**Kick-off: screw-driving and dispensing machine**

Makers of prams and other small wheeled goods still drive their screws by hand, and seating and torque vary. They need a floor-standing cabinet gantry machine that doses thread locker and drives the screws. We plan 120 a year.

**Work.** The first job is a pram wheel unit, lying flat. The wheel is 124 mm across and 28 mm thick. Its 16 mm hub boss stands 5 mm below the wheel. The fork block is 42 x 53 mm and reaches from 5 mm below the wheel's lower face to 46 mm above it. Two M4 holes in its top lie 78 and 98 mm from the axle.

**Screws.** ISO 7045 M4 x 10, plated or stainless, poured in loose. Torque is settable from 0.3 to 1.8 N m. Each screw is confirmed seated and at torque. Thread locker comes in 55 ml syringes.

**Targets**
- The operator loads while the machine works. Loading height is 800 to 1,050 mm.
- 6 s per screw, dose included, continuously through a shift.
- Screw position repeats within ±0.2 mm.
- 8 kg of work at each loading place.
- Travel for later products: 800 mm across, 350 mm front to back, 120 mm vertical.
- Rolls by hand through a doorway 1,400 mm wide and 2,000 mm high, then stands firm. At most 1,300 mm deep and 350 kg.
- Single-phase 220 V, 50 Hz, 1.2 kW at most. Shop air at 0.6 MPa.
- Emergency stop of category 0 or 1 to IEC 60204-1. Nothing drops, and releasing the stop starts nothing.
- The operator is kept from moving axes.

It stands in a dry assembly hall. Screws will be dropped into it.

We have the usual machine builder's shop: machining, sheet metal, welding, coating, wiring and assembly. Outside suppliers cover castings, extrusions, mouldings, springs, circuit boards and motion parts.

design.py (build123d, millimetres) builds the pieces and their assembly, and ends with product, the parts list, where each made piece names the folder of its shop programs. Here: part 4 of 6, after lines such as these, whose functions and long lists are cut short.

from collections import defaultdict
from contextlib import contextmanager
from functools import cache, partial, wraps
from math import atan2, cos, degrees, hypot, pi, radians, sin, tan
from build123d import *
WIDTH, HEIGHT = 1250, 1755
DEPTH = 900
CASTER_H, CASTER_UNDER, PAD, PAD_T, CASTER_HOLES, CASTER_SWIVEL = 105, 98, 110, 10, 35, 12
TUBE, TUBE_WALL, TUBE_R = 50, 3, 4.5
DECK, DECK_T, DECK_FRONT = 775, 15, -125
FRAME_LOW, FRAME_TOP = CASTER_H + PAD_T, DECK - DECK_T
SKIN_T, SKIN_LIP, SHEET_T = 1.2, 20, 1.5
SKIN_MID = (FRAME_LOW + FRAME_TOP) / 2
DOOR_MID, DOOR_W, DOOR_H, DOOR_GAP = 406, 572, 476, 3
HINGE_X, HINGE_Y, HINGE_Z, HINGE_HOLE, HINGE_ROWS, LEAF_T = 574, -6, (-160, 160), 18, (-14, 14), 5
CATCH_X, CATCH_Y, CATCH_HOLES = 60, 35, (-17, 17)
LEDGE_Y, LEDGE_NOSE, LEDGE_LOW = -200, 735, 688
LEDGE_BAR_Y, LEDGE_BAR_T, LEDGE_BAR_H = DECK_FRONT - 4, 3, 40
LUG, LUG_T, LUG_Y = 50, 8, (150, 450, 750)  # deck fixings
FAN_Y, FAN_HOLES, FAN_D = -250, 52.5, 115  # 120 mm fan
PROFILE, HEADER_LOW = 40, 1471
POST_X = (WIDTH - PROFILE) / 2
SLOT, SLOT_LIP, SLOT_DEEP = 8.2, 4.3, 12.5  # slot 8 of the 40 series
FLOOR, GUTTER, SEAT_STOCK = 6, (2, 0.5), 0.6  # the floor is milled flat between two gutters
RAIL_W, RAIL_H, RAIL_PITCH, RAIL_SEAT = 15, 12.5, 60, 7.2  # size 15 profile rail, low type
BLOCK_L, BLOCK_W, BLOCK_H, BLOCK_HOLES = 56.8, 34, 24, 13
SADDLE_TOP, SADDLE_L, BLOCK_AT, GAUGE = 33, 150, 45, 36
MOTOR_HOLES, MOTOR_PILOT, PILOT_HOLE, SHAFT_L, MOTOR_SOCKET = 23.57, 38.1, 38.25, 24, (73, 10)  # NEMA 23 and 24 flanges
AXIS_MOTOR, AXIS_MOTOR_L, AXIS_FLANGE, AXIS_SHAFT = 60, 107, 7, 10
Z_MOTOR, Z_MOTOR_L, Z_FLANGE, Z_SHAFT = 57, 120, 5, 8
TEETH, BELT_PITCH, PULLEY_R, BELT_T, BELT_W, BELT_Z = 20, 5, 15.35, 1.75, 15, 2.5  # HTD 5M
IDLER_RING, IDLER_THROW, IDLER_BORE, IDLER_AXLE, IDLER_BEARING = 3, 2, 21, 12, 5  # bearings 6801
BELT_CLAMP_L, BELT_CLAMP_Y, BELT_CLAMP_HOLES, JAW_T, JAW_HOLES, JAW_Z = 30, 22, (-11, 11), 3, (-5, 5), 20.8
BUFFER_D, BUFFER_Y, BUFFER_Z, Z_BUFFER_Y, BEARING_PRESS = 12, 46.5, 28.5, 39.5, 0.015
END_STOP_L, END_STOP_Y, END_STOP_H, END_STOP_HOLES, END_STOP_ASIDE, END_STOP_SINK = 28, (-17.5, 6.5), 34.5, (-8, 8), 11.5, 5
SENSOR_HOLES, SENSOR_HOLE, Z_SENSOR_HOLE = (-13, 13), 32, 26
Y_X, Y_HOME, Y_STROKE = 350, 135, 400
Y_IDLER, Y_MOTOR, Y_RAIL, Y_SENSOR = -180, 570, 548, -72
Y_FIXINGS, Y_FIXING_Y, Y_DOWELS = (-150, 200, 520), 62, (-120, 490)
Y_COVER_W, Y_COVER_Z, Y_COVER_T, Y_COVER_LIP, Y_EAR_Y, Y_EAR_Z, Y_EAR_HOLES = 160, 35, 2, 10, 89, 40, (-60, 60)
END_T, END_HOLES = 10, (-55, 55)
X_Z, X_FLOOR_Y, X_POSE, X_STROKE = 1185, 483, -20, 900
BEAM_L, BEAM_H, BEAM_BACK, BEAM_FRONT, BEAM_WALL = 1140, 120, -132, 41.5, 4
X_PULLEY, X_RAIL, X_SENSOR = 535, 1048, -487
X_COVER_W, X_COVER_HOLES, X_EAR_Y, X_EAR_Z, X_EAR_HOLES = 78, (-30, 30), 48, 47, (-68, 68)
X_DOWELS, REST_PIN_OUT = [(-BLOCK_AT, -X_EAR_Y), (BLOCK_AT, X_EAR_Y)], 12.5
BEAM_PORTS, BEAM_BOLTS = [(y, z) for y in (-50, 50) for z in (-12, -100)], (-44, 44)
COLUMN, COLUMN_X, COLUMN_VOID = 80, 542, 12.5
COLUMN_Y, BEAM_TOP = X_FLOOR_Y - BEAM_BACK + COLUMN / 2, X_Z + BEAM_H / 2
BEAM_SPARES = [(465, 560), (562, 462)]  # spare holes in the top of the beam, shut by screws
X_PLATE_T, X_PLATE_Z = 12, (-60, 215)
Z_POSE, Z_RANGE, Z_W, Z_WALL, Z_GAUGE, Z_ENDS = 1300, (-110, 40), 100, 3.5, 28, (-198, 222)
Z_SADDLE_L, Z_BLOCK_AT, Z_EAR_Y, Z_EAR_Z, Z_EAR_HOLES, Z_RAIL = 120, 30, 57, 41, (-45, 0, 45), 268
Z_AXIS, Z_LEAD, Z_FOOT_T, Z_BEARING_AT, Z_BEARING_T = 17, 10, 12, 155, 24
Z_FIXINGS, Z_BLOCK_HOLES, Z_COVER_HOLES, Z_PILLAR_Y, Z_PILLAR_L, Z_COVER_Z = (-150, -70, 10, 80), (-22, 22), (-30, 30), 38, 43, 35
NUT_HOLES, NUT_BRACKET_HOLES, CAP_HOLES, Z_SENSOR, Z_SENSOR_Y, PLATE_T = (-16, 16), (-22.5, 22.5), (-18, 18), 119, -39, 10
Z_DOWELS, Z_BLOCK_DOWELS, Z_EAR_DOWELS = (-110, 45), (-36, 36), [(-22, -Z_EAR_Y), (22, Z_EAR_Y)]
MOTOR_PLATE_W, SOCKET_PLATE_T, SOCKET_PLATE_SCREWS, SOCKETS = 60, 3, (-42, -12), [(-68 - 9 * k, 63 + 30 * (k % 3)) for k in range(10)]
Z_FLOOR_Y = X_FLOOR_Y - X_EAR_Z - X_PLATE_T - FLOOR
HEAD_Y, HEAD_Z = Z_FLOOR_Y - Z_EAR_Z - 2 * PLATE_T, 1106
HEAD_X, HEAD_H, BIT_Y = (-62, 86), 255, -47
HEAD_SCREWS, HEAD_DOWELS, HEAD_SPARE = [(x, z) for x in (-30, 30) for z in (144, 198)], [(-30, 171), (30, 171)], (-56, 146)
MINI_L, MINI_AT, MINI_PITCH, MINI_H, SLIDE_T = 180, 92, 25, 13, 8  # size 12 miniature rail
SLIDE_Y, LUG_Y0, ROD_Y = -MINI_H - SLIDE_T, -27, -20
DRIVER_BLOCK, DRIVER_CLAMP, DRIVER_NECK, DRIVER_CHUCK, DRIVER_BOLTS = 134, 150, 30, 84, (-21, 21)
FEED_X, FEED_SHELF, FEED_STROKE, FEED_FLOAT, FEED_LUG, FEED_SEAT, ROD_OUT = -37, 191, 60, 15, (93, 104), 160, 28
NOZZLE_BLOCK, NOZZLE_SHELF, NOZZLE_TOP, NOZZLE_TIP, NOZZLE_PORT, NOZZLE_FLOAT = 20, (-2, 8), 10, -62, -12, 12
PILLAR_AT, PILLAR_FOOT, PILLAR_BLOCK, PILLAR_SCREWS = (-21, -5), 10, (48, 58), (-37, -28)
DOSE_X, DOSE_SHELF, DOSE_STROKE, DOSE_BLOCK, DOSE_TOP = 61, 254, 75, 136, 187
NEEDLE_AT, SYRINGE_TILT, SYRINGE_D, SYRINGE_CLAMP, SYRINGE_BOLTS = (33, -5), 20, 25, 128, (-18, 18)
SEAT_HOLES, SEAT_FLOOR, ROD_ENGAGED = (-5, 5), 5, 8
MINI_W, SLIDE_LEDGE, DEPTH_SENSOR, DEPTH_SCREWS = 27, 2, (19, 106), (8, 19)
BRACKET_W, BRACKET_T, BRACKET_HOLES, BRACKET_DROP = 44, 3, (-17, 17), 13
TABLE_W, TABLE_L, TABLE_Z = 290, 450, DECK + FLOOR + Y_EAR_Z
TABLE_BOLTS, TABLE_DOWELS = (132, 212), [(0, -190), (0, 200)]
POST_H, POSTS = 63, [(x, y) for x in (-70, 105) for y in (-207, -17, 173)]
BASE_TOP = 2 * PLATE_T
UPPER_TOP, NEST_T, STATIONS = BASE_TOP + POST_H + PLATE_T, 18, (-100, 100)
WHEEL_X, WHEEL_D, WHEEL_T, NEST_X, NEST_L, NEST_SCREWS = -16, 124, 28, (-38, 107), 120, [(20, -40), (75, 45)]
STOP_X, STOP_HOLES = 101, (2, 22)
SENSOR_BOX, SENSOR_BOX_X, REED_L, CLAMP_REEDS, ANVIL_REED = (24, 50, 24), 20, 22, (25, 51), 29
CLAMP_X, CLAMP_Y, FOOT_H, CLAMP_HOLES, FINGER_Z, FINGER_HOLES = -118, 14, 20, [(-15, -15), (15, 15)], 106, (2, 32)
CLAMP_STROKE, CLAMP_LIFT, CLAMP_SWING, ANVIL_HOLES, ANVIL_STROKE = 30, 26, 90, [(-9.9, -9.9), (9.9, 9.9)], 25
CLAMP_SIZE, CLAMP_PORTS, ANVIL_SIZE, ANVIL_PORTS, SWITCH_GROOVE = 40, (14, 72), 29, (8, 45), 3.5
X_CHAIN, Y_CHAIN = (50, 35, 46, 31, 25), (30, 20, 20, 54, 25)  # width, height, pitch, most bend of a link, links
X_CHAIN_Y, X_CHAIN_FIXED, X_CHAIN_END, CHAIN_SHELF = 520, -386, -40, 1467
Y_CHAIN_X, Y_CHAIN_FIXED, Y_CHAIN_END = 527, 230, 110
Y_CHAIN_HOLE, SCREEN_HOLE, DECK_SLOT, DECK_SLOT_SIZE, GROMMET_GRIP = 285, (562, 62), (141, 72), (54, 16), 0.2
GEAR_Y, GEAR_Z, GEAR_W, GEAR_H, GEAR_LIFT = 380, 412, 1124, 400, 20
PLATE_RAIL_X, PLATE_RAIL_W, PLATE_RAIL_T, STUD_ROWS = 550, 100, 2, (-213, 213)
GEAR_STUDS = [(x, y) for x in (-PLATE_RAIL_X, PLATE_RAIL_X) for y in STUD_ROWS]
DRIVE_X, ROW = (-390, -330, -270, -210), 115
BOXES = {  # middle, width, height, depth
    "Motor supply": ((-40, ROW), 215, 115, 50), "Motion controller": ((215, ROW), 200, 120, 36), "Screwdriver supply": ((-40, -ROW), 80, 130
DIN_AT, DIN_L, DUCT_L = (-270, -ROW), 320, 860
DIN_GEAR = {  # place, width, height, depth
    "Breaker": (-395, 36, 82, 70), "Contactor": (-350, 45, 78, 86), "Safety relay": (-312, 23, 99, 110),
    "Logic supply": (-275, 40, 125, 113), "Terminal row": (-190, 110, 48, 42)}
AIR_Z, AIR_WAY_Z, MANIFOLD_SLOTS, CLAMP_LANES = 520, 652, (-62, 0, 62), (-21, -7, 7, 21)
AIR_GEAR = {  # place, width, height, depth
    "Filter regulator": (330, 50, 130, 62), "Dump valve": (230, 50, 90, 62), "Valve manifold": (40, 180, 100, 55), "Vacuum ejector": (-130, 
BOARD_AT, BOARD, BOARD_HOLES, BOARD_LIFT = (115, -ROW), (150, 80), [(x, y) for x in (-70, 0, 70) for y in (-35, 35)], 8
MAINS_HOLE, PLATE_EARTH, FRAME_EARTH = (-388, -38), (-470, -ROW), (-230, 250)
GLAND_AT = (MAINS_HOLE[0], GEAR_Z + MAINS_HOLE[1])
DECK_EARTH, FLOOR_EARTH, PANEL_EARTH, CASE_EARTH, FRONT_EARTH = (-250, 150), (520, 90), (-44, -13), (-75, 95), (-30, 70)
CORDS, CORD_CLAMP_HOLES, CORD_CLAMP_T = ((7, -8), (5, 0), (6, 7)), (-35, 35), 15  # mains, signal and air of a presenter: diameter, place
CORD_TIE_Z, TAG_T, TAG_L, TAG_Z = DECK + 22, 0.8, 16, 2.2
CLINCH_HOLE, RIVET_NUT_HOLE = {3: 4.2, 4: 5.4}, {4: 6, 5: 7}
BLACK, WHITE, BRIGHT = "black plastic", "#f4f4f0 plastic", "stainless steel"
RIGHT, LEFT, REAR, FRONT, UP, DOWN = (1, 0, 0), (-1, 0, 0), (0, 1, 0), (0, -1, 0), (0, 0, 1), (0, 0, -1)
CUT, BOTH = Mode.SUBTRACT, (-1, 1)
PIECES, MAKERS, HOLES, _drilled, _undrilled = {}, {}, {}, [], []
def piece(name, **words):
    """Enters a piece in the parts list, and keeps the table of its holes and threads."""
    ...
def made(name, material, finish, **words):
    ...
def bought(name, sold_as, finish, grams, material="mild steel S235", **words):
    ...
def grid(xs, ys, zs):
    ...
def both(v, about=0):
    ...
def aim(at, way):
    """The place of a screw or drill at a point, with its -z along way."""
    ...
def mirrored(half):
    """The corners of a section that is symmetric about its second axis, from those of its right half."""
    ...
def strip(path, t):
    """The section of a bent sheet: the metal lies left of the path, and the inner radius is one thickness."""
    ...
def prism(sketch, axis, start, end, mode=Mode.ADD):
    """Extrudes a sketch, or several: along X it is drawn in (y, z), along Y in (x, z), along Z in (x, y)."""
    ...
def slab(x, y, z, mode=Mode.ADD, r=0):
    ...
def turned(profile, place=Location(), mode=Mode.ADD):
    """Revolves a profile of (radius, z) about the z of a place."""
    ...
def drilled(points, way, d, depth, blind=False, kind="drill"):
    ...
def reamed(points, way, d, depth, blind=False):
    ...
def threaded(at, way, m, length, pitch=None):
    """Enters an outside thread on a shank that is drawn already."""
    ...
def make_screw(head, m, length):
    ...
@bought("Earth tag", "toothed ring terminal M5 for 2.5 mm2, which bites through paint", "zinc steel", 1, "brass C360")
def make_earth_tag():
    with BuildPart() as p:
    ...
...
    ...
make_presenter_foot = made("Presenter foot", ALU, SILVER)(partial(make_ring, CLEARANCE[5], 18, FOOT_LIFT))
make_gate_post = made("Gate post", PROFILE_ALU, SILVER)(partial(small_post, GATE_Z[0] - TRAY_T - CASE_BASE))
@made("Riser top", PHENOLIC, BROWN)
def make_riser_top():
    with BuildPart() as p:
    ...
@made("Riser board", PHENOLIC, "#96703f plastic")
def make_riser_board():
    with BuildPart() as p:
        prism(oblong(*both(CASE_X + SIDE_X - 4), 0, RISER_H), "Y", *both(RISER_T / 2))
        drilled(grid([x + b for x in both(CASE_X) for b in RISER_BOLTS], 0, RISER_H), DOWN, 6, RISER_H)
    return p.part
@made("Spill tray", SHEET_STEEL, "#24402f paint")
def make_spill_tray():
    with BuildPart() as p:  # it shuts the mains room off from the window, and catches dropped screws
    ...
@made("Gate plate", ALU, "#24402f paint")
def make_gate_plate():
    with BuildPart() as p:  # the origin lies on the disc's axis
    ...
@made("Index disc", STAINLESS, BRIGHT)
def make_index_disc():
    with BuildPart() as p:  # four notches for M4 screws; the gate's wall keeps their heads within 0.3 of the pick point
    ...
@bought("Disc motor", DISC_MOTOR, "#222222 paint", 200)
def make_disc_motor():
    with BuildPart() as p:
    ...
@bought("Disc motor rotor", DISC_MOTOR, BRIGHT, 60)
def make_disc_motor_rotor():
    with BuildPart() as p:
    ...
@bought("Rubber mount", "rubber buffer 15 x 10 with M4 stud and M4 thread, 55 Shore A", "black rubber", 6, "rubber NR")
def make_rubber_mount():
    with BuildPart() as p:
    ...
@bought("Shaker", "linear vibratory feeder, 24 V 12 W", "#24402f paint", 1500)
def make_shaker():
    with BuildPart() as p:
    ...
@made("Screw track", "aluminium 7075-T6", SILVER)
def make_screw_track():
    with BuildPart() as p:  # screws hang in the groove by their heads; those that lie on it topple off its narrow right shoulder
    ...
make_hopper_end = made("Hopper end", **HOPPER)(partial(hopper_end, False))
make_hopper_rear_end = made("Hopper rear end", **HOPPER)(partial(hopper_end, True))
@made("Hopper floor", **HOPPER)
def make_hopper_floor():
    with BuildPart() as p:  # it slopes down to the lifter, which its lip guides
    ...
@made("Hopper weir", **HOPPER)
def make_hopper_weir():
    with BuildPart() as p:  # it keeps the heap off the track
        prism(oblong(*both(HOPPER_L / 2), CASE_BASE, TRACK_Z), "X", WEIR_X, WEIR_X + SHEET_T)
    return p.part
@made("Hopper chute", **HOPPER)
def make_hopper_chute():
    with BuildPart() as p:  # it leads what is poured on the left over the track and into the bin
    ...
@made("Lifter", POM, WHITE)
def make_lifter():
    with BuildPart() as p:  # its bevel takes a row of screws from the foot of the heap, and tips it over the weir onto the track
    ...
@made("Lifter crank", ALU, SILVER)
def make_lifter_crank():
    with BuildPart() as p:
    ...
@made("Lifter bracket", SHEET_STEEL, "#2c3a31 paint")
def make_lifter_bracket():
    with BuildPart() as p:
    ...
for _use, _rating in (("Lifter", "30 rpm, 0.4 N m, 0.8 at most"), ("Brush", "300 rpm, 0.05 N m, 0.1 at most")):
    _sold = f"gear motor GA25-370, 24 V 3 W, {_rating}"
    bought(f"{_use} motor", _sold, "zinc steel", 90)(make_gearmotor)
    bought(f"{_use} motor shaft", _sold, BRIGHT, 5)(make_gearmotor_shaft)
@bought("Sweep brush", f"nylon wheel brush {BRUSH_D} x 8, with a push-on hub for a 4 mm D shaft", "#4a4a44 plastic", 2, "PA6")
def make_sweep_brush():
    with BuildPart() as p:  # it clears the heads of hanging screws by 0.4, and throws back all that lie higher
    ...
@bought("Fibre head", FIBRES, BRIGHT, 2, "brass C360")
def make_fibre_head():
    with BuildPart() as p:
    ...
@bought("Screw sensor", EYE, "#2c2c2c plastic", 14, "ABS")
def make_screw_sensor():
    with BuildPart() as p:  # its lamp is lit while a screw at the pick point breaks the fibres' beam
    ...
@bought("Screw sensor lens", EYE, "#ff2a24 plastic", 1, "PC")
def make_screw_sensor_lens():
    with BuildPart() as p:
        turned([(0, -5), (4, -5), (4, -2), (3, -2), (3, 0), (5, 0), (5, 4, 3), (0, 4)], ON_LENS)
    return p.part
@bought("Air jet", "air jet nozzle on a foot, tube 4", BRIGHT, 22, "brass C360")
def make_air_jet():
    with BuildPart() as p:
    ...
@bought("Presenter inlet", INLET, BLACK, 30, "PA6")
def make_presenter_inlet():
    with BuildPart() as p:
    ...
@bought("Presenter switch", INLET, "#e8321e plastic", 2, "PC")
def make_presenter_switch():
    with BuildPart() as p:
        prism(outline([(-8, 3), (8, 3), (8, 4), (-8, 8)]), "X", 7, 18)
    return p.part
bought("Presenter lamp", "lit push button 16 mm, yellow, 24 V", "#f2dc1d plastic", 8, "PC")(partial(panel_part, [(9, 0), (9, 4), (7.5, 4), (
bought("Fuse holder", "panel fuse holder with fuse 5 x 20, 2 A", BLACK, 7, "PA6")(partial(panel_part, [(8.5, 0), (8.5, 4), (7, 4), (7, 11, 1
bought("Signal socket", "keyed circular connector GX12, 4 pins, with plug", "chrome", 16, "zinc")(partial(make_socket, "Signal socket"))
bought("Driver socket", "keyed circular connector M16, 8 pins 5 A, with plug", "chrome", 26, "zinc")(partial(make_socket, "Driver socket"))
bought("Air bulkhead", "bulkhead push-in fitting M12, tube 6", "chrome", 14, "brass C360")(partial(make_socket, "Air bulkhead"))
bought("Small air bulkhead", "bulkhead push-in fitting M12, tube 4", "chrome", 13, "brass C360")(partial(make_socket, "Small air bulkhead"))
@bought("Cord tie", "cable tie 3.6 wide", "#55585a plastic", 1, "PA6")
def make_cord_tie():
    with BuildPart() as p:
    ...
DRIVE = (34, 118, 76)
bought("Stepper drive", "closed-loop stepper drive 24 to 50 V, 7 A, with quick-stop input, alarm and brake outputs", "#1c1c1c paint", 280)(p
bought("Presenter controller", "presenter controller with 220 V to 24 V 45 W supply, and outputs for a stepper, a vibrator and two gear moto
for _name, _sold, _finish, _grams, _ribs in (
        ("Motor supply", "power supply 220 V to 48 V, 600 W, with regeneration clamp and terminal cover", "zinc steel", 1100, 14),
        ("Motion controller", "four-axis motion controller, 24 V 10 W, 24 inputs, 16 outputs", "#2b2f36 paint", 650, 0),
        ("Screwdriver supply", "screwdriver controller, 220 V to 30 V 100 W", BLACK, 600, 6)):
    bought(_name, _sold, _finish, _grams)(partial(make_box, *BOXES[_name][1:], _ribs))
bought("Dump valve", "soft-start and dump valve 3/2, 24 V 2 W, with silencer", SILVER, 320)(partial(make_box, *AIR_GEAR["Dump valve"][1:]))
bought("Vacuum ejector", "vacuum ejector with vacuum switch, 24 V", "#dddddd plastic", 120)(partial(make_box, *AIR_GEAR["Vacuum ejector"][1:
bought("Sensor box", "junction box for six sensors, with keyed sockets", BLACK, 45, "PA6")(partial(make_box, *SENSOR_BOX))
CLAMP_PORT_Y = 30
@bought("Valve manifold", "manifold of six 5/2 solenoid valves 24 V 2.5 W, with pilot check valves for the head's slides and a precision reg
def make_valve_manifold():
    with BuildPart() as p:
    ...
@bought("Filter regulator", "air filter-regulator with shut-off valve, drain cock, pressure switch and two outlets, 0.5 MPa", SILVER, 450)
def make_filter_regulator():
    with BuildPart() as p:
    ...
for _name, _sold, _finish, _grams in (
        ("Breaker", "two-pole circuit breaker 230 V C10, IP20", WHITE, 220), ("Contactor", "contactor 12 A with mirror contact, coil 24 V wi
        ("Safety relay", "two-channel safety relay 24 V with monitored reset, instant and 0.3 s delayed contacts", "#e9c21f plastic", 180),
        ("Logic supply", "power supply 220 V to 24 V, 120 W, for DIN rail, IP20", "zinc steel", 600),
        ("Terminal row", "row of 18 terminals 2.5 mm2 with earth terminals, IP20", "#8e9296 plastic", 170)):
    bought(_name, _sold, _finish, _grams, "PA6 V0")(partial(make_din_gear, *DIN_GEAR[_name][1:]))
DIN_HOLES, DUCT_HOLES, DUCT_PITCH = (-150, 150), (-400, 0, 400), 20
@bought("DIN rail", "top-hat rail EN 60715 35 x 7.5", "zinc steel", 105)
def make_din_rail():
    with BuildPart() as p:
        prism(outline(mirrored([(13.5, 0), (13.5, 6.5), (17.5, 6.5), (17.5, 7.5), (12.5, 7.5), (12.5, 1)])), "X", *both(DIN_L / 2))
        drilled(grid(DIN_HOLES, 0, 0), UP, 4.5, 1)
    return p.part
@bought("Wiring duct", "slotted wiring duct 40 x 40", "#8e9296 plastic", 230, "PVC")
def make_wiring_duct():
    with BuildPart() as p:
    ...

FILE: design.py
def gear_screws():
    boxes = [(at, w, h) for at, w, h, _ in BOXES.values()] + [((x, ROW), *DRIVE[:2]) for x in DRIVE_X]
    return [(at[0] + x, at[1] + y, 2) for at, w, h in boxes for x, y, _ in box_screws(w, h, 0)] + grid(DUCT_HOLES, 0, 2)


def gear_nuts(z):
    return [(x, y, z) for x, y, _ in gear_screws()] + grid([DIN_AT[0] + x for x in DIN_HOLES], DIN_AT[1], z)


@made("Electrical plate", "galvanised steel DX51D", "zinc steel")
def make_electrical_plate():
    with BuildPart() as p:
        h = GEAR_H / 2
        prism(strip(mirrored([(h + 24, 2 - GEAR_LIFT), (h, 2 - GEAR_LIFT), (h, 0)]), 2), "X", *both(GEAR_W / 2))
        drilled([(x, y, -GEAR_LIFT) for x, y in GEAR_STUDS], UP, 7, 2)
        drilled(gear_nuts(0), DOWN, CLINCH_HOLE[4], 2)
        drilled([(*MAINS_HOLE, 0)], DOWN, 22, 2)
        reamed([(*PLATE_EARTH, 0)], DOWN, 5, 2)
        drilled([(BOARD_AT[0] + x, BOARD_AT[1] + y, 0) for x, y in BOARD_HOLES], DOWN, 4.2, 2)
    return p.part


BOARD_T = 1.6


@made("Valve board", "FR4", "green")
def make_valve_board():
    with BuildPart() as p:
        slab(both(BOARD[0] / 2), both(BOARD[1] / 2), (0, BOARD_T))
        drilled([(x, y, 0) for x, y in BOARD_HOLES], UP, 3.2, BOARD_T)
    return p.part


def make_gland():
    with BuildPart() as p:
        turned([(5, -8), (8, -8), (8, 0), (10.5, 0), (10.5, 3.5), (7.6, 3.5), (7.6, 5.5), (10.6, 5.5), (10.6, 19), (7.6, 25), (5, 25)])
        threaded((0, 0, 0), DOWN, 16, 8, 1.5)
    return p.part


bought("Mains gland", "cable gland M16 with strain relief, for cords 6 to 10", BLACK, 9, "PA6")(make_gland)


# ======================================================================== Assembly, in the order of work
# Screws, studs and nozzles in the modules, the head, the tables and the presenters go in with medium thread locker.
PLACES, BODIES, JOINS, ORDER, JOINTS, STOPS, COUPLES, DRIVES = defaultdict(list), defaultdict(list), [], [], [], [], [], []
SPRINGS, LOOPS, TOOLS, CABLES, CHAINS, TAGS = [], [], [], [], {}, {}
_frames, _steps = [(Location(), "frame")], [ORDER]
STANDARD = {"Cap": "ISO4762", "Button": "ISO7380", "Countersunk": "ISO10642", "Hexagon": "ISO4017", "Set": "ISO4026"}


@contextmanager
def on(frame=Location(), body=None):
    """Places within this block are given in a frame, itself given in the frame around it, and belong to a body."""
    _frames.append((_frames[-1][0] * frame, body or _frames[-1][1]))
    yield
    _frames.pop()


def point(p):
    return [round(v, 3) for v in (_frames[-1][0] * Pos(p)).position]


def direction(v):
    return [round(c, 5) for c in (_frames[-1][0] * Pos(v)).position - _frames[-1][0].position]


def step(copies, way, travel):
    """way: where they come from, or a list of moves from their place outward."""
    _steps[-1].append({"put": copies, **({"path": [direction(move) for move in way]} if isinstance(way, list) else {"from": direction(way), "travel": travel})})


def copy(name, at=(0, 0, 0), body=None):
    PLACES[name].append(_frames[-1][0] * (at if isinstance(at, Location) else Pos(at)))
    BODIES[body or _frames[-1][1]].append(f"{name}-{len(PLACES[name])}")
    return f"{name}-{len(PLACES[name])}"


def fit(name, at=(0, 0, 0), way=UP, travel=80, body=None):
    """Puts one copy, or a list of copies that don't touch each other."""
    copies = [copy(name, place, body) for place in (at if isinstance(at, list) else [at])]
    step(copies, way, travel)
    return copies if isinstance(at, list) else copies[0]


def unit(parts, at=(0, 0, 0), way=UP, travel=80):
    """Puts the parts of one bought unit: names, or (name, body) for a part that moves."""
    copies = [copy(p, at) if isinstance(p, str) else copy(p[0], at, p[1]) for p in parts]
    step(copies, way, travel)
    return copies

def screws(head, m, length, points, way, body=None, then=()):
    """then: the moves by which they come from outside, from their holes outward."""
    name = f"{head} screw M{m}x{length}"
    if name not in PIECES:
        look = {"Cap": "blackened steel", "Set": "blackened steel"}.get(head, "zinc steel")
        piece(name, bought=f"{STANDARD[head]} M{m}x{length}", finish=look)(partial(make_screw, head, m, length))
    return fit(name, [aim(p, way) for p in points], [Vector(way) * (-1 - length), *then] if then else -Vector(way), length + 1, body)


@contextmanager
def group(name, way=UP, travel=100):
    """What is fitted in this block is built aside, then put in as one."""
    _steps.append([])
    yield
    steps = _steps.pop()
    _steps[-1].append({"group": name, "steps": steps})
    step([f"@{name}"], way, travel)


def join(kind, a, *others):
    JOINS.extend([a, b, kind] for b in others)


def joint(name, kind, parent, at, axis, moves=None, **words):
    JOINTS.append({"name": name, "type": kind, "on": parent, "moves": moves or name, "at": point(at), "axis": direction(axis), **words})


def stop(name, at, a, b):
    STOPS.append({"joint": name, "at": at, "between": [a, b]})


def drive(name, by, rated, peak, speed, **words):
    DRIVES.append({"joint": name, "by": by, "rated": rated, "peak": peak, "speed": speed, **words})


def facing(at, z, x=None):
    return Location(Plane(at, x_dir=x, z_dir=z))


def panel_fitting(name, nut, at, thick, high):
    """A part put through a panel on z = 0 from the front, and its nut behind."""
    fit(name, [(*a, 0) for a in at], UP, 50)
    fit(nut, [(*a, -thick - high) for a in at], DOWN, 28)


def clinch(sheet, m, points, way):
    """Nuts pressed into the back of a sheet, which faces way. They go in before it is coated."""
    join("press", sheet, *fit(f"Clinch nut M{m}", [facing(at, way) for at in points], way, 6))


def dowels(name, host, points, way, out):
    """Pins pressed into a piece at points of its face, which faces way; they stand out of it by out."""
    length = DOWELS[name][1]
    join("press", host, *fit(name, [facing(Vector(at) + Vector(way) * (out - length), way) for at in points], way, length + 4))


def earth_tag(name, at, out, toward, body=None):
    """A ring terminal on a face, with its barrel toward its lead."""
    place = facing(at, out, Vector(toward).cross(Vector(out)))
    fit("Earth tag", place, out, 14, body)
    TAGS[name] = point((place * Pos(0, TAG_L, TAG_Z)).position)
    return Vector(at) + Vector(out) * TAG_T


def earth_stud(name, at, out, toward, body=None):
    fit("Nut M5", facing(earth_tag(name, at, out, toward, body), out), out, 14, body)


def fit_end_stops(stops, middle, buffer):
    """Returns their buffers, which face the middle of the stroke."""
    buffers = []
    for x, y, _ in stops:
        inward = (1 if x < middle else -1, 0, 0)
        with group(f"end stop {len(PLACES['End stop']) + 1}", UP, 50):
            fit("End stop", Pos(x, y) * Rot(Z=180 * (y < 0)))
            buffers.append(fit(buffer, facing((x + inward[0] * END_STOP_L / 2, y, BUFFER_Z), inward), inward, 12))
    screws("Cap", 4, 35, end_stop_screws(stops, END_STOP_H - END_STOP_SINK), DOWN)
    return buffers


ON_GEAR = facing((0, GEAR_Y, GEAR_Z), FRONT, RIGHT)
ON_Y = {s: facing((s * Y_X, Y_HOME, DECK + FLOOR), UP, REAR) for s in BOTH}
ON_X = facing((0, X_FLOOR_Y, X_Z), FRONT, RIGHT)
ON_Z = facing((X_POSE, Z_FLOOR_Y, Z_POSE), FRONT, UP)
ON_HEAD = Pos(X_POSE, HEAD_Y, HEAD_Z)
ON_SOCKETS = facing((X_POSE, Z_FLOOR_Y - Z_AXIS - MOTOR_PLATE_W / 2 - SOCKET_PLATE_T, Z_POSE + Z_ENDS[1] + PLATE_T / 2), FRONT, RIGHT)
TABLES = {-1: "left table", 1: "right table"}


def weld_cabinet():
    # MIG welds between the tubes; the skins are stitch welded along their lips
    x, low, top = (WIDTH - TUBE) / 2, FRAME_LOW + TUBE / 2, FRAME_TOP - TUBE / 2
    front, rear = TUBE / 2, DEPTH - TUBE / 2
    legs = {(-1, front): fit("Left front leg", (-x, front, FRAME_LOW))}
    sill = fit("Sill tube", (0, front, low), RIGHT)
    across = {front: [sill, *fit("Long tube", grid(0, front, (DOOR_MID + DOOR_H / 2 + DOOR_GAP + TUBE / 2, top)), RIGHT)]}
    legs[1, front] = fit("Right front leg", (x, front, FRAME_LOW), RIGHT)
    sides = {s: fit("Cross tube", grid(s * x, DEPTH / 2, (low, top)), REAR) for s in BOTH}
    middle = fit("Cross tube", (0, DEPTH / 2, top), REAR)
    legs[-1, rear], legs[1, rear] = fit("Rear leg", grid(both(x), rear, FRAME_LOW), REAR)
    across[rear] = fit("Long tube", grid(0, rear, (low, top)), REAR)
    join("weld", middle, across[front][-1], across[rear][-1])
    for (s, y), leg in legs.items():
        join("weld", leg, *across[y], *sides[s])
        join("weld", leg, fit("Caster pad", (s * (WIDTH - PAD) / 2, PAD / 2 if y == front else DEPTH - PAD / 2, CASTER_H), DOWN))
    for s in BOTH:
        join("weld", sides[s][1], *fit("Deck lug", grid(s * LUG_X, LUG_Y, FRAME_TOP - LUG_T), UP))
    floor = fit("Floor pan", Pos(0, DEPTH / 2, FRAME_LOW + TUBE) * Rot(X=180), UP, 60)
    join("weld", floor, sill, across[rear][0])
    with on(ON_GEAR * Pos(Z=-GEAR_LIFT)):
        for s in BOTH:
            with group(f"plate rail {len(PLACES['Plate rail']) + 1}", (s, 0, 0), 140):
                rail = fit("Plate rail", (s * PLATE_RAIL_X, 0, 0))
                join("press", rail, *fit("Stud", grid(s * PLATE_RAIL_X, STUD_ROWS, -PLATE_RAIL_T), DOWN, 20))
            join("weld", rail, *sides[s])
    for s in BOTH:
        join("weld", fit("Side skin", facing((s * WIDTH / 2, DEPTH / 2, SKIN_MID), (-s, 0, 0), (0, 0, s)), (s, 0, 0)), legs[s, front], legs[s, rear])
    with on(facing((0, DEPTH, SKIN_MID), FRONT, RIGHT)):
        with group("rear skin", DOWN):
            skin = fit("Rear skin")
            clinch(skin, 4, air_gear_screws(SKIN_T), UP)
        join("weld", skin, legs[-1, rear], legs[1, rear])
    cheeks = fit("Ledge cheek", grid(both(CHEEK_X), 0, LEDGE_LOW), FRONT)
    bar = fit("Ledge bar", (0, LEDGE_BAR_Y, LEDGE_LOW + under_ledge(LEDGE_BAR_Y)))
    with group("ledge", FRONT, 220):
        ledge = fit("Ledge", (0, 0, LEDGE_LOW))
        with on(ON_SLOPE):
            clinch(ledge, 3, [(x, y, -SHEET_T) for x, y, _ in PANEL_SCREWS], DOWN)
    join("weld", ledge, *cheeks, bar, across[front][1])
    join("weld", bar, *cheeks)
    for s, cheek in zip(BOTH, cheeks):
        join("weld", cheek, legs[s, front])
    join("press", floor, *fit("Stud", [(*at, FRAME_LOW + TUBE - SKIN_T) for at in FLOOR_STUDS], DOWN, 20))
    earth_stud("frame", (*FRAME_EARTH, FRAME_LOW + TUBE), UP, REAR)
    # The rivet nuts are upset behind the tube's wall with a setting tool
    join("crimp", sill, *fit("Rivet nut M4", grid([x + h for x in both(CATCH_X) for h in CATCH_HOLES], CATCH_Y, FRAME_LOW + TUBE), UP, 15))
    for s in BOTH:
        holes = grid(s * (HINGE_X + HINGE_HOLE), 0, [DOOR_MID + z + row for z in HINGE_Z for row in HINGE_ROWS])
        join("crimp", legs[s, front], *fit("Rivet nut M5", [facing(at, FRONT) for at in holes], FRONT, 15))
        earth_stud(f"floor {s}", (s * FLOOR_EARTH[0], FLOOR_EARTH[1], FRAME_LOW + TUBE), UP, FRONT)
    for s in BOTH:
        for y in (PAD / 2, DEPTH - PAD / 2):
            with on(Pos(s * (WIDTH - PAD) / 2, y)):
                swivel, wheel = (f"caster {len(PLACES['Caster plate']) + 1} {part}" for part in ("swivel", "wheel"))
                plate = copy("Caster plate")
                with on(Rot(Z=-s * CASTER_SWIVEL), swivel):
                    step([plate, copy("Caster body"), copy("Caster wheel", body=wheel), copy("Caster foot")], DOWN, 40)
                    joint(swivel, "hinge", "frame", (0, 0, CASTER_UNDER), UP)
                    joint(wheel, "hinge", swivel, (0, *WHEEL_AT), RIGHT)
                for at in grid(both(CASTER_HOLES), both(CASTER_HOLES), CASTER_UNDER):
                    screws("Hexagon", 8, 16, [at], UP, then=[(at[0], 0, 0), (0, 0, -100)])


def fit_air_gear():
    with on(facing((0, DEPTH, 0), REAR, LEFT)):
        panel_fitting("Mains gland", "Panel nut M16", [(-GLAND_AT[0], GLAND_AT[1])], SKIN_T, 4)
        join("press", "Rear skin-1", *fit("Slot grommet", [(-x, AIR_WAY_Z, 0) for x in AIR_SLOTS]), *fit("Large grommet", [(-x, AIR_WAY_Z, 0) for x in AIR_HOLES]))
        for name, (x, *_) in AIR_GEAR.items():
            fit(name, (-x, AIR_Z, 0))
        screws("Button", 4, 8, [(-x, SKIN_MID + y, z) for x, y, z in air_gear_screws(2)], DOWN)
        for x in CLAMP_LANES:  # they hold the clamps to their speed
            fit("Flow control", (-AIR_SLOTS[0] - x, AIR_Z + CLAMP_PORT_Y, AIR_GEAR["Valve manifold"][3]), UP, 20)


def fit_gear():
    for s, (name, thick, length) in zip(BOTH, (("Fan", 25, 40), ("Air filter", 12, 25))):
        with on(facing((s * WIDTH / 2, DEPTH / 2 + FAN_Y, SKIN_MID), (-s, 0, 0), (0, 0, s))):
            fit(name, (0, 0, SKIN_T))
            fit("Fan guard", way=DOWN)
            screws("Button", 4, length, grid(both(FAN_HOLES), both(FAN_HOLES), -4), UP)
            fit("Lock nut M4", grid(both(FAN_HOLES), both(FAN_HOLES), SKIN_T + thick), UP, 60)
    with on(ON_GEAR):
        with group("electrical plate", UP, GEAR_Y + 250):
            plate = fit("Electrical plate")
            join("press", plate, *fit("Standoff", [(BOARD_AT[0] + x, BOARD_AT[1] + y, -2) for x, y in BOARD_HOLES], DOWN, 20),
                 fit("Stud", (*PLATE_EARTH, -2), DOWN, 20), fit("Large grommet", (*MAINS_HOLE, 0)))
            clinch(plate, 4, gear_nuts(-2), DOWN)
            earth_stud("plate", (*PLATE_EARTH, 0), UP, FRONT)
        fit("Large washer M5", [(x, y, 2 - GEAR_LIFT) for x, y in GEAR_STUDS])
        fit("Nut M5", [(x, y, 2 - GEAR_LIFT + LARGE_WASHER_T) for x, y in GEAR_STUDS])
        rail = fit("DIN rail", (*DIN_AT, 0))
        screws("Button", 4, 6, grid([DIN_AT[0] + x for x in DIN_HOLES], DIN_AT[1], 1), DOWN)
        for name, (x, *_) in DIN_GEAR.items():
            join("snap", fit(name, (x, DIN_AT[1], 0)), rail)
        fit("Wiring duct")
        fit("Stepper drive", grid(DRIVE_X, ROW, 0))
        for name, (at, *_) in BOXES.items():
            fit(name, (*at, 0))
        screws("Button", 4, 6, gear_screws(), DOWN)
        fit("Valve board", (*BOARD_AT, BOARD_LIFT))
        screws("Button", 3, 6, [(BOARD_AT[0] + x, BOARD_AT[1] + y, BOARD_LIFT + BOARD_T) for x, y in BOARD_HOLES], DOWN)
    with on(ON_SLOPE * Pos(Z=SHEET_T)):
        with group("button panel"):
            plate = fit("Button plate", (0, 0, -SHEET_T))
            panel_fitting("Push button", "Panel nut M19", [(x, 3) for x in BUTTON_X[:3] + BUTTON_X[5:]], SHEET_T, 3)
            join("snap", unit(["Power switch", "Power rocker"], (BUTTON_X[3], 3, 0))[0], plate)
            step([copy("Stop guard", (BUTTON_X[4], 3, 0)), copy("Emergency stop", (BUTTON_X[4], 3, 2))], UP, 60)
            fit("Panel nut M22", (BUTTON_X[4], 3, -SHEET_T - 5), DOWN, 45)
            join("press", plate, fit("Panel stud", facing((*PANEL_EARTH, 0), DOWN), UP, 20))
            earth_stud("panel", (*PANEL_EARTH, -SHEET_T), DOWN, REAR)
        screws("Button", 3, 6, PANEL_SCREWS, DOWN)


def fit_deck():
    with group("deck"), on(Pos(Z=DECK)):
        join("press", fit("Deck"), *fit("Large grommet", [(*SCREEN_HOLE, 0), *grid(both(Y_CHAIN_X), Y_CHAIN_HOLE, 0)]),
             *fit("Slot grommet", grid(both(DECK_SLOT[0]), DECK_SLOT[1], 0)), fit("Deck edging", Pos(-COLUMN_X, COLUMN_Y, -DECK_T) * Rot(X=180), DOWN, 20))
        dowels("Dowel", "Deck-1", grid([x - Y_FIXING_Y for x in both(Y_X)], [Y_HOME + y for y in Y_DOWELS], 0), UP, FLOOR)
        fit("Cord clamp", grid(both(DECK_SLOT[0]), DECK_SLOT[1], -DECK_T), DOWN, 20)
        screws("Cap", 4, 25, cord_clamp_screws(-DECK_T - CORD_CLAMP_T), UP)
        screws("Button", 5, 8, [earth_tag("deck", (*DECK_EARTH, -DECK_T), DOWN, FRONT)], UP)
        for name, y in (("Front post", PROFILE / 2), ("Rear post", DEPTH - PROFILE / 2)):
            fit(name, [Pos(s * POST_X, y) * Rot(Z=90 - 90 * s) for s in BOTH])
        for x, column in zip(both(COLUMN_X), fit("Column", grid(both(COLUMN_X), COLUMN_Y, 0))):
            dowels("Rest pin", column, grid(both(COLUMN / 4, x), COLUMN_Y - COLUMN / 2, REST_PIN_Z - DECK), FRONT, REST_PIN_OUT)
        screws("Countersunk", 8, 25, POST_FEET + COLUMN_FEET, UP)
    for s in BOTH:
        screws("Cap", 8, 20, grid(s * LUG_X, LUG_Y, FRAME_TOP - LUG_T), UP, then=[(0, 0, -200), (-s * 100, 0, 0), (0, -DEPTH - 200, 0)])


def fit_rails(name, length, middle, gauge, saddle, spread, body):
    fit(name, grid(middle, both(gauge), 0))
    screws("Cap", 4, 12, rail_screws(length, middle, gauge, RAIL_SEAT), DOWN)
    for s in BOTH:
        fit("Rail block", grid(saddle + s * spread, both(gauge), 0), [(s * (length / 2 + BLOCK_L / 2 + 2) + middle - saddle - s * spread, 0, 0), (0, 0, 60)], body=body)


def fit_axis_motor(name, at, way, then=()):
    """The motor with its pulley, screwed to the floor of a module on the bench."""
    turning = f"{name} pulley"
    with on(Pos(at, 0, 0)):
        with group(f"{name} motor", way):
            parts = unit(["Axis motor", ("Axis motor rotor", turning)], (0, 0, -FLOOR))
            pulley = fit("Pulley", body=turning)
            screws("Set", 4, 8, [(AXIS_SHAFT / 2 - 0.5 + 8, 0, PULLEY_SCREW)], LEFT, turning)
            screws("Set", 4, 8, [(0, AXIS_SHAFT / 2 + 8, PULLEY_SCREW)], FRONT, turning)
        screws("Cap", 4, 12, grid(both(MOTOR_HOLES), both(MOTOR_HOLES), -FLOOR - AXIS_FLANGE), UP, then=then)
        joint(turning, "hinge", "frame", (0, 0, PULLEY_SCREW), UP)
    return parts, pulley


def fit_belt_module(name, axis, body, rail, middle, stroke, saddle, motor, idler, sensor, buffer, parts, pulley):
    """Rails, idler, belt, saddle, buffers and sensor; the body of the module is there already, with its motor."""
    turning, idling, span = f"{name} pulley", f"{name} idler", (middle - stroke / 2 - saddle, middle + stroke / 2 - saddle)
    fit_rails(f"{axis} rail", rail, middle, GAUGE, saddle, BLOCK_AT, body)
    with on(Pos(idler, 0, 0)):
        with group(idling):
            wheel = fit("Idler", body=idling)
            for z, way in ((IDLER_RING, DOWN), (2 * IDLER_RING + IDLER_BEARING, UP)):
                join("press", wheel, unit(["Idler bearing inner ring", ("Idler bearing outer ring", idling)], (0, 0, z), way, 20)[1])
                if way == DOWN:
                    fit("Idler ring", (0, 0, IDLER_RING + IDLER_BEARING), UP, 20)
            fit("Idler axle", travel=30)
            fit("Idler ring", way=DOWN, travel=20)
        belt = copy(f"{axis} belt", ((motor - idler) / 2, 0, 0))
        _steps[-1].append({"put": [belt], "in_place": "wound"})  # the endless belt is hooked round both wheels before the idler is screwed down
        screws("Cap", 5, 25, [(0, IDLER_THROW, IDLER_STACK + IDLER_HEAD)], DOWN)
        joint(idling, "hinge", "frame", (0, 0, PULLEY_SCREW), UP)
    fit("Home sensor", (sensor, 0, 0))
    screws("Cap", 3, 8, grid([sensor + h for h in SENSOR_HOLES], 0, 4), DOWN)
    buffers = fit_end_stops(end_stops(middle, stroke, buffer), middle, buffer)[::2]
    with on(Pos(saddle, 0, 0), body):
        with group(f"{name} belt clamp", UP, 60):
            clamp = fit("Belt clamp")
            fit("Belt jaw", way=FRONT)
            screws("Cap", 3, 12, grid(JAW_HOLES, PULLEY_R - JAW_T, JAW_Z), REAR)
        slide = fit(f"{axis} saddle")
        screws("Cap", 4, 10, block_screws(BLOCK_AT, GAUGE, BLOCK_H + 4.5) + grid(BELT_CLAMP_HOLES, BELT_CLAMP_Y, BLOCK_H + 4.5), DOWN)
        joint(name, "slide", "frame", (0, 0, BLOCK_H), RIGHT, body, range=span)
    for at, buffer in zip(span, buffers):
        stop(name, at, slide, buffer)
    COUPLES.append({"follows": turning, "drive": name, "ratio": -360 / (TEETH * BELT_PITCH), "between": [pulley, clamp], "belt": belt})
    COUPLES.append({"follows": idling, "drive": turning, "between": [wheel, pulley], "belt": belt})
    drive(name, parts, 125, 188, 800)  # 2 N m running and 3 N m at most, on a pitch radius of 15.9


def fit_y_module(s):
    name = f"y{1 + (s > 0)}"
    with on(ON_Y[s]):
        with group(f"{name} body", UP, AXIS_MOTOR_L + 20):
            join("press", fit("Y body"), fit("Small grommet", (Y_SENSOR + SENSOR_HOLE, 0, 0)))
            fit("Y end block", grid(Y_END_AT, 0, 0))
            screws("Countersunk", 4, 12, grid(Y_END_AT, END_HOLES, -FLOOR), UP)
            motor = fit_axis_motor(name, Y_MOTOR, DOWN)
        screws("Cap", 5, 16, grid(Y_FIXINGS, both(Y_FIXING_Y), 0), DOWN)
        fit_belt_module(name, "Y", TABLES[s], Y_RAIL, Y_STROKE / 2, Y_STROKE, 0, Y_MOTOR, Y_IDLER, Y_SENSOR, "Table buffer", *motor)
        fit("Y cover", (0, 0, Y_COVER_Z))
        screws("Button", 3, 8, grid(Y_END_AT, END_HOLES, Y_COVER_Z + Y_COVER_T), DOWN)


def fit_bridge():
    with on(ON_X):
        with group("x beam", REAR, BEAM_H + 10):  # the heads of its screws slide down the columns' slots until it rests on the pins, and are tightened through the columns
            on_top = lambda x, y: facing((x, BEAM_H / 2, X_FLOOR_Y - y), REAR)
            join("press", fit("X beam"), fit("Small grommet", (X_SENSOR + SENSOR_HOLE, 0, 0)),
                 fit("Small grommet", on_top(*X_SENSOR_HOLE), REAR), fit("Large grommet", on_top(*X_MOTOR_HOLE), REAR))
            motor = fit_axis_motor("x", -X_PULLEY, LEFT, [(0, 0, BEAM_BACK)])
            screws("Button", 8, 16, grid([x + c for x in both(COLUMN_X) for c in both(COLUMN / 4)], BEAM_BOLTS, BEAM_BACK - SLOT_LIP), UP)
        fit_belt_module("x", "X", "carriage", X_RAIL, 0, X_STROKE, X_POSE, -X_PULLEY, X_PULLEY, X_SENSOR, "Buffer", *motor)
        for s in BOTH:
            with on(Rot(Z=90 - 90 * s) * Pos(BEAM_L / 2, 0)):
                fit("X end plate", way=RIGHT)
                screws("Countersunk", 5, 20, [(END_T, y, z) for y, z in BEAM_PORTS], LEFT)
        fit("X cover", (0, 0, BEAM_FRONT))
        screws("Button", 4, 8, grid(both((BEAM_L + END_T) / 2), X_COVER_HOLES, BEAM_FRONT + SHEET_T), DOWN)
    screws("Button", 4, 6, [(*at, BEAM_TOP) for at in BEAM_SPARES], DOWN)
    join("press", fit("Column cap", (COLUMN_X, COLUMN_Y, BEAM_TOP)), "Column-2")
    join("press", fit("Column edging", (-COLUMN_X, COLUMN_Y, BEAM_TOP)), "Column-1")


def fit_z_module():
    top, slide, turning = Z_SADDLE_L / 2, "z slide", "z screw"
    upright = lambda s: facing((s, 0, Z_AXIS), RIGHT, UP)
    with on(body="carriage"):
        with on(ON_X * Pos(X_POSE, 0, X_EAR_Z)):
            dowels("Dowel", "X saddle-1", [(*at, 0) for at in X_DOWELS], UP, 7)
        with group("z module", FRONT, 150), on(ON_Z):
            body = fit("Z body")
            join("press", body, fit("Small grommet", (Z_SENSOR + Z_SENSOR_HOLE, Z_SENSOR_Y, 0)))
            fit_rails("Z rail", Z_RAIL, Z_MIDDLE, Z_GAUGE, 0, Z_BLOCK_AT, slide)
            fit("Home sensor", (Z_SENSOR, Z_SENSOR_Y, 0))
            screws("Cap", 3, 8, grid([Z_SENSOR + h for h in SENSOR_HOLES], Z_SENSOR_Y, 4), DOWN)
            with on(body=slide):
                saddle = fit("Z saddle")
                screws("Cap", 4, 10, block_screws(Z_BLOCK_AT, Z_GAUGE, BLOCK_H + 4.5), DOWN)
                fit("Nut bracket", (top, 0, 0), [(14, 0, 0), (0, 0, 50)])
                screw, nut = copy("Ball screw", upright(0), turning), copy("Ball nut", upright(top + PLATE_T))
                step([screw, nut], RIGHT, 420)
                screws("Cap", 4, 20, grid(top + PLATE_T + 10, NUT_HOLES, Z_AXIS), LEFT)
            join("press", screw, unit([("Foot bearing inner ring", turning), "Foot bearing outer ring"], upright(Z_ENDS[0] + Z_FOOT_T - 5), LEFT, 20)[0])
            with group("z foot", LEFT, 40):
                fit("Z foot block", (Z_BLOCKS_AT[0], 0, 0))
                buffers = [fit("Buffer", facing((Z_ENDS[0] + Z_FOOT_T, Z_BUFFER_Y, BUFFER_Z), RIGHT), RIGHT, 12)]
            fit("Z bearing block", (Z_BLOCKS_AT[1], 0, 0), RIGHT, 90)
            dowels("Small dowel", body, grid(Z_BLOCKS_AT, Z_BLOCK_DOWELS, -FLOOR), DOWN, 0)
            screws("Button", 5, 12, grid(Z_BLOCKS_AT, Z_BLOCK_HOLES, -FLOOR), UP)
            for k in range(2):
                unit([("Thrust bearing inner ring", turning), "Thrust bearing outer ring"], upright(SCREW_ENDS[1] + 7 * k), RIGHT, 70)
            fit("Z bearing cap", upright(SCREW_ENDS[1] + 14), RIGHT, 60)
            screws("Cap", 4, 10, grid(SCREW_ENDS[1] + 17, CAP_HOLES, Z_AXIS), LEFT)
            fit("Bearing nut", upright(SCREW_ENDS[1] + 14), RIGHT, 60, turning)
            screws("Cap", 4, 12, grid(top + PLATE_T - 4.5, NUT_BRACKET_HOLES, NUT_BRACKET_Z), LEFT, slide, then=[(6, 0, 0), (0, 0, 50)])  # last, so that the nut finds the screw's line
            buffers += fit_end_stops([Z_END_STOP], Z_MIDDLE, "Buffer")
            fit("Coupling", upright(Z_BEARING_TOP + 13), RIGHT, 50, turning)
            fit("Motor pillar", [Pos(0, y) * upright(Z_BEARING_TOP) for y in both(Z_PILLAR_Y)], RIGHT)
            fit("Z motor plate", upright(Z_ENDS[1]), RIGHT)
            screws("Cap", 6, 65, grid(Z_ENDS[1] + PLATE_T, both(Z_PILLAR_Y), Z_AXIS), LEFT)
            motor = unit(["Z motor", ("Z motor rotor", turning)], facing((Z_ENDS[1] + PLATE_T, 0, Z_AXIS), LEFT, UP), RIGHT)
            screws("Cap", 4, 12, grid(Z_ENDS[1] + PLATE_T + Z_FLANGE, both(MOTOR_HOLES), both(MOTOR_HOLES, Z_AXIS)), LEFT)
            screws("Set", 4, 8, grid([Z_BEARING_TOP + 13 + z for z in (7, 23)], 0, Z_AXIS + Z_SHAFT / 2 - 0.5 + 8), DOWN, turning)
            fit("Z cover", (0, 0, Z_COVER_Z))
            screws("Button", 4, 8, grid(Z_BLOCKS_AT, Z_COVER_HOLES, Z_COVER_Z + 2), DOWN)
            dowels("Dowel", body, grid(Z_DOWELS, 0, -FLOOR), DOWN, 10)
            fit("X plate", facing((X_Z - Z_POSE, 0, -FLOOR - X_PLATE_T), UP, FRONT), DOWN)
            screws("Cap", 5, 12, grid(Z_FIXINGS, both(12), -FLOOR - X_PLATE_T + 5.5), UP)
            joint("z", "slide", "carriage", (0, 0, BLOCK_H), RIGHT, slide, range=Z_RANGE)  # over the presenters the controller ends it at the pick height
            joint(turning, "hinge", "carriage", (Z_BEARING_TOP, 0, Z_AXIS), RIGHT)
        with on(ON_X * Pos(X_POSE, 0, X_EAR_Z)):
            screws("Cap", 5, 16, grid(X_EAR_HOLES, both(X_EAR_Y), X_PLATE_T - 5.5), DOWN)
        with on(Pos(X_POSE + CHAIN_BRACKET_X, X_FLOOR_Y - X_EAR_Z, 0)):
            with group("x chain bracket", REAR):
                clinch(fit("X chain bracket", (0, 0, CHAIN_SHELF)), 4, grid(0, both(X_CHAIN[0] / 4, X_CHAIN_Y - X_FLOOR_Y + X_EAR_Z), CHAIN_SHELF - 3), DOWN)
            screws("Cap", 5, 12, grid(0, 3, [X_Z + z for z in CHAIN_BRACKET_Z]), FRONT)
        with on(ON_SOCKETS):
            with group("socket plate"):
                fit("Socket plate")
                for at, name in zip(SOCKETS, HEAD_SOCKETS):
                    m = SOCKET_KINDS[name][0]
                    panel_fitting(name, f"Panel nut M{m}", [at], SOCKET_PLATE_T, m / 4)
            screws("Cap", 4, 10, grid(SOCKET_PLATE_SCREWS, 0, 0), DOWN)
    with on(ON_Z * Pos(Z=Z_EAR_Z), slide):
        dowels("Small dowel", saddle, [(*at, 0) for at in Z_EAR_DOWELS], UP, 5)
        fit("Z plate")
        screws("Cap", 4, 12, grid(Z_EAR_HOLES, both(Z_EAR_Y), PLATE_T - 4.5), DOWN)
    for at, buffer in zip(Z_RANGE, buffers):
        stop("z", at, saddle, buffer)
    COUPLES.append({"follows": turning, "drive": "z", "ratio": -360 / Z_LEAD, "between": [screw, nut], "unit": True})
    drive("z", motor, 280, 670, 250, brake=True)  # 0.5 N m at 1500 rpm and 1.2 N m at most, through a lead of 10


def fit_cylinder(use, x, shelf, stroke, moving, ports, engaged):
    """A pen cylinder on its bracket, with a flow control in each port."""
    with on(Pos(x, ROD_Y, shelf) * Rot(Z=ports)):
        parts = unit([f"{use} cylinder", (f"{use} piston rod", moving)], travel=50)
        fit("Cylinder nut", (0, 0, -BRACKET_T - 4), DOWN, 30)
        fit("Thin nut M5", (0, 0, engaged - ROD_OUT), DOWN, 15, moving)
        fit("Flow control", [facing((-9, 0, z), LEFT, FRONT) for z in cylinder_ports(stroke)], LEFT, 20)
    return parts

def fit_head():
    with on(ON_HEAD, "z slide"):
        dowels("Dowel", "Z plate-1", [(x, PLATE_T, z) for x, z in HEAD_DOWELS], FRONT, 7)
        with group("head plate", FRONT):
            fit("Head plate")
            block = fit("Spring block", way=FRONT)
            screws("Countersunk", 3, 16, grid(PILLAR_SCREWS, PLATE_T, sum(PILLAR_BLOCK) / 2), FRONT)
        screws("Cap", 5, 20, [(x, 0, z) for x, z in HEAD_SCREWS], REAR)
        fit("Head rail", grid((0, DOSE_X), 0, MINI_AT), FRONT)
        screws("Cap", 3, 12, mini_screws(-3.5), REAR)
        fit("Depth sensor", (DEPTH_SENSOR[0], 0, DEPTH_SENSOR[1]), FRONT)
        screws("Cap", 3, 12, depth_screws(-5), REAR)
        fit("Long head block", (0, 0, DRIVER_BLOCK), DOWN, 170, "driver")
        fit("Long head block", (DOSE_X, 0, DOSE_BLOCK), DOWN, 170, "syringe")
        fit("Short head block", (0, 0, NOZZLE_BLOCK), DOWN, 50, "nozzle")
        fit("Cylinder bracket", [(FEED_X, 0, FEED_SHELF), (DOSE_X, 0, DOSE_SHELF)], FRONT)
        screws("Cap", 4, 12, bracket_screws(-BRACKET_T), REAR)

        with on(body="nozzle"):
            with group("nozzle holder", DOWN, 80):
                fit("Nozzle holder")
                pillar = fit("Guide pillar", (*PILLAR_AT, 0))
                spring = fit("Nozzle spring", (*PILLAR_AT, PILLAR_FOOT), body="z slide")
            screws("Cap", 3, 8, slide_screws(0, NOZZLE_BLOCK, 7.5, SLIDE_Y + 3.5), REAR)  # they stay in reach, and are tightened with the bit in the nozzle
            nut = fit("Lock nut M4", (*PILLAR_AT, PILLAR_BLOCK[1]), UP, 15)
            nozzle = fit("Nozzle", (0, BIT_Y, 0), DOWN, 25)
            for s in BOTH:
                fit("Elbow fitting", facing((s * NOZZLE_D / 2, BIT_Y, NOZZLE_PORT), (s, 0, 0), (0, s, 0)), (s, 0, 0), 15)
        joint("nozzle", "slide", "z slide", (0, -MINI_H, NOZZLE_BLOCK), UP, range=(0, NOZZLE_FLOAT))
        stop("nozzle", 0, nut, block)
        stop("nozzle", NOZZLE_FLOAT, pillar, block)
        SPRINGS.append({"copy": spring, "from": ["z slide", point((*PILLAR_AT, PILLAR_BLOCK[0]))], "to": ["nozzle", point((*PILLAR_AT, PILLAR_FOOT))]})
        TOOLS.append({"on": nozzle, "at": point((0, BIT_Y, NOZZLE_TIP)), "payload_kg": 0.05})

        feed = fit_cylinder("Feed", FEED_X, FEED_SHELF, FEED_STROKE, "feed", 0, PUSH_ROD[-1] - FEED_SHELF + ROD_OUT)
        push = fit("Push rod", (FEED_X, ROD_Y, 0), DOWN, 14, "feed")
        spring = fit("Feed spring", (FEED_X, ROD_Y, FEED_LUG[1]), DOWN, 80, "feed")
        with on(body="driver"):
            slide = fit("Driver slide", way=[(0, 0, -22), (0, -60, 0)])
            screws("Cap", 3, 8, slide_screws(0, DRIVER_BLOCK, 10, SLIDE_Y + 3.5), REAR)
            nut = fit("Lock nut M6", Pos(FEED_X, ROD_Y, FEED_LUG[0]) * Rot(X=180), DOWN, 15, "feed")
            dowels("Small dowel", slide, grid(DRIVER_BOLTS, SLIDE_Y, DRIVER_CLAMP), FRONT, 5)
            with on(Pos(0, BIT_Y)):
                seat = fit("Driver seat", (0, 0, DRIVER_CLAMP), FRONT)
                screws("Cap", 4, 12, grid(SEAT_HOLES, SEAT_Y[1] - SEAT_FLOOR, DRIVER_CLAMP), REAR)
                with group("screwdriver", [(0, 0, 27), (0, -80, 0)]):
                    case, nose, _, spindle = unit(["Driver body", "Driver nose", "Driver lever", ("Driver spindle", "spindle")])
                    tie = copy("Lever tie")
                    _steps[-1].append({"put": [tie], "in_place": "tied"})
                    join("tie", tie, case)
                    join("snap", fit("Bit", way=DOWN, travel=40, body="spindle"), spindle)
                join("clamp", nose, seat, fit("Driver cap", (0, 0, DRIVER_CLAMP), FRONT))
                screws("Cap", 4, 30, grid(DRIVER_BOLTS, DRIVER_CAP_Y[0], DRIVER_CLAMP), REAR)
        joint("feed", "slide", "z slide", (FEED_X, ROD_Y, FEED_SHELF), DOWN, range=(0, FEED_STROKE))
        joint("driver float", "slide", "feed", (0, -MINI_H, DRIVER_BLOCK), UP, "driver", range=(0, FEED_FLOAT), after={"feed": FEED_STROKE})  # it gives as soon as the bit meets a screw, before the feed has ended
        joint("spindle", "hinge", "driver", (0, BIT_Y, 110), DOWN)
        stop("driver float", 0, slide, nut)
        stop("driver float", FEED_FLOAT, slide, push)
        SPRINGS.append({"copy": spring, "from": ["feed", point((FEED_X, ROD_Y, FEED_SEAT))], "to": ["driver", point((FEED_X, ROD_Y, FEED_LUG[1]))]})
        drive("spindle", [nose, spindle], 0.6, 2, 6000)  # 60 W gives 0.6 N m running, and 2 N m as the screw seats

        dose = fit_cylinder("Dose", DOSE_X, DOSE_SHELF, DOSE_STROKE, "syringe", 90, ROD_ENGAGED)
        with on(body="syringe"):
            fit("Floating joint", (DOSE_X, ROD_Y, DOSE_TOP), [(0, 0, -9), (0, -40, 0)])
            fit("Syringe slide", way=[(0, 0, -8), (0, -60, 0)])
            screws("Cap", 3, 8, slide_screws(DOSE_X, DOSE_BLOCK, 10, SLIDE_Y + 3.5), REAR)
            with on(ON_SYRINGE):
                seat = fit("Syringe seat", (0, 0, SYRINGE_CLAMP), FRONT)
                screws("Cap", 4, 12, grid(SEAT_HOLES, SEAT_Y[1] - SEAT_FLOOR, SYRINGE_CLAMP), REAR)
                barrel = unit(["Syringe barrel", "Syringe top", "Syringe air cap", "Syringe needle"], way=FRONT)[0]
                join("clamp", barrel, seat, fit("Syringe cap", (0, 0, SYRINGE_CLAMP), FRONT))
                screws("Cap", 4, 30, grid(SYRINGE_BOLTS, SYRINGE_CAP_Y[0], SYRINGE_CLAMP), REAR)
        joint("syringe", "slide", "z slide", (DOSE_X, ROD_Y, DOSE_SHELF), DOWN, range=(0, DOSE_STROKE))
        for name, parts, stroke in (("feed", feed, FEED_STROKE), ("syringe", dose, DOSE_STROKE)):
            drive(name, parts, 85, 100, 200)  # bore 16 at 0.5 MPa
            stop(name, 0, *parts)
            stop(name, stroke, *parts)


def fit_table(s):
    body, side = TABLES[s], TABLES[s].split()[0]
    with on(Pos(s * Y_X, Y_HOME, TABLE_Z), body):
        with group(f"{body} plate"):
            plate = fit("Table plate")
            join("press", plate, *fit("Dowel", [(*at, 1) for at in TABLE_DOWELS]))
            with on(Pos(0, sum(Y_CHAIN_SCREWS) / 2) * Rot(Z=90 - 90 * s)):
                clinch(fit("Y chain bracket", way=DOWN), 4, grid(both(Y_CHAIN[0] / 4, Y_CHAIN_X - Y_X), 0, -3), DOWN)
                screws("Button", 4, 10, grid(TABLE_W / 2 - 10, both(15), -3), UP)
        screws("Countersunk", 5, 20, grid(both(Y_EAR_Y), Y_EAR_HOLES, PLATE_T), DOWN)
        nests = []
        with group(f"{side} fixture"):
            fit("Fixture base", (0, 0, PLATE_T))
            fit("Fixture post", [(x, y, BASE_TOP) for x, y in POSTS])
            screws("Countersunk", 5, 20, [(x, y, PLATE_T) for x, y in POSTS], UP)
            fit("Sensor box", (SENSOR_BOX_X, 0, BASE_TOP))
            screws("Button", 4, 10, [(SENSOR_BOX_X, y, z) for _, y, z in box_screws(*SENSOR_BOX[:2], BASE_TOP + 2)], DOWN)
            for k, y, place in zip(BOTH, STATIONS, ("front", "rear")):
                clamp, anvil = f"{side} {place} clamp", f"{side} {place} anvil"
                parts = unit(["Anvil cylinder", ("Anvil piston rod", anvil)], (WHEEL_X, y, BASE_TOP))
                join("clamp", parts[0], fit("Reed switch", reeds(k)[2], UP, 30))
                joint(anvil, "slide", body, (WHEEL_X, y, BASE_TOP + 40), DOWN, range=(0, ANVIL_STROKE))
                drive(anvil, parts, 85, 100, 100)
                stop(anvil, 0, *parts)
                stop(anvil, ANVIL_STROKE, *parts)
                fit("Tee fitting" if y > 0 else "Elbow fitting", [facing((WHEEL_X - ANVIL_SIZE / 2, y, BASE_TOP + z), LEFT, DOWN) for z in ANVIL_PORTS], [(-6, 0, 0), (0, 0, 160)])
                fit("Clamp foot", (CLAMP_X, y + CLAMP_Y, BASE_TOP))
                with on(Pos(CLAMP_X, y + CLAMP_Y, BASE_TOP + FOOT_H)):
                    with group(f"{clamp} cylinder"):
                        parts = [copy("Clamp cylinder"), copy("Clamp piston rod", body=clamp)]
                        step([*parts, copy("Clamp arm", body=clamp), *(copy("Clamp cover screw", (-u, v, CLAMP_H)) for u, v in CLAMP_HOLES)], UP, 80)
                        join("clamp", parts[0], *fit("Reed switch", [Vector(at) - Vector(CLAMP_X, y + CLAMP_Y, BASE_TOP + FOOT_H) for at in reeds(k)[:2]], DOWN, CLAMP_H))
                        fit("Tee fitting", [facing((CLAMP_SIZE / 2, 0, z), RIGHT, UP) for z in CLAMP_PORTS], RIGHT, 30)
                    joint(clamp, "screw", body, (0, 0, CLAMP_H), UP, range=(0, CLAMP_SWING), pitch=CLAMP_LIFT * 360 / CLAMP_SWING)
                    drive(clamp, parts, 2.7, 3.3, 300)  # 165 N on the ring between bore 25 and rod 14, at 0.5 MPa
                    stop(clamp, CLAMP_SWING, *parts)
            screws("Countersunk", 4, 20, station_points(WHEEL_X, 0, ANVIL_HOLES, PLATE_T), UP)
            screws("Countersunk", 5, 40, station_points(CLAMP_X, CLAMP_Y, CLAMP_HOLES, PLATE_T), UP)
            with group(f"{side} nests", [(0, 0, 26), (320, 0, 0)]):
                fit("Fixture top", (0, 0, UPPER_TOP - PLATE_T))
                nests = fit("Nest", grid(0, STATIONS, UPPER_TOP))
                screws("Cap", 5, 20, station_points(0, 0, NEST_SCREWS, UPPER_TOP - PLATE_T), UP)
                fit("Nest stop", grid(0, STATIONS, UPPER_TOP + NEST_T))
                screws("Cap", 4, 35, station_points(STOP_X, 0, [(0, y) for y in STOP_HOLES], UPPER_TOP + NEST_T + 25), DOWN)
            screws("Countersunk", 5, 20, [(x, y, UPPER_TOP) for x, y in POSTS], DOWN)
        screws("Countersunk", 6, 20, table_bolts(BASE_TOP), DOWN)
        for y, place, nest in zip(STATIONS, ("front", "rear"), nests):
            join("rests", unit(["Work wheel", "Work fork", "Work stem"], (WHEEL_X, y, UPPER_TOP + NEST_T), [(0, 0, 6), (0, 2 * y, 0)])[0], nest)
            with on(Pos(CLAMP_X, y + CLAMP_Y, BASE_TOP + FOOT_H + FINGER_Z), f"{side} {place} clamp"):
                fit("Clamp finger", way=FRONT, travel=30)
                screws("Cap", 4, 20, grid(FINGER_HOLES, -20, 10), REAR)
        TOOLS.append({"on": plate, "at": point((0, 0, PLATE_T)), "payload_kg": 8})
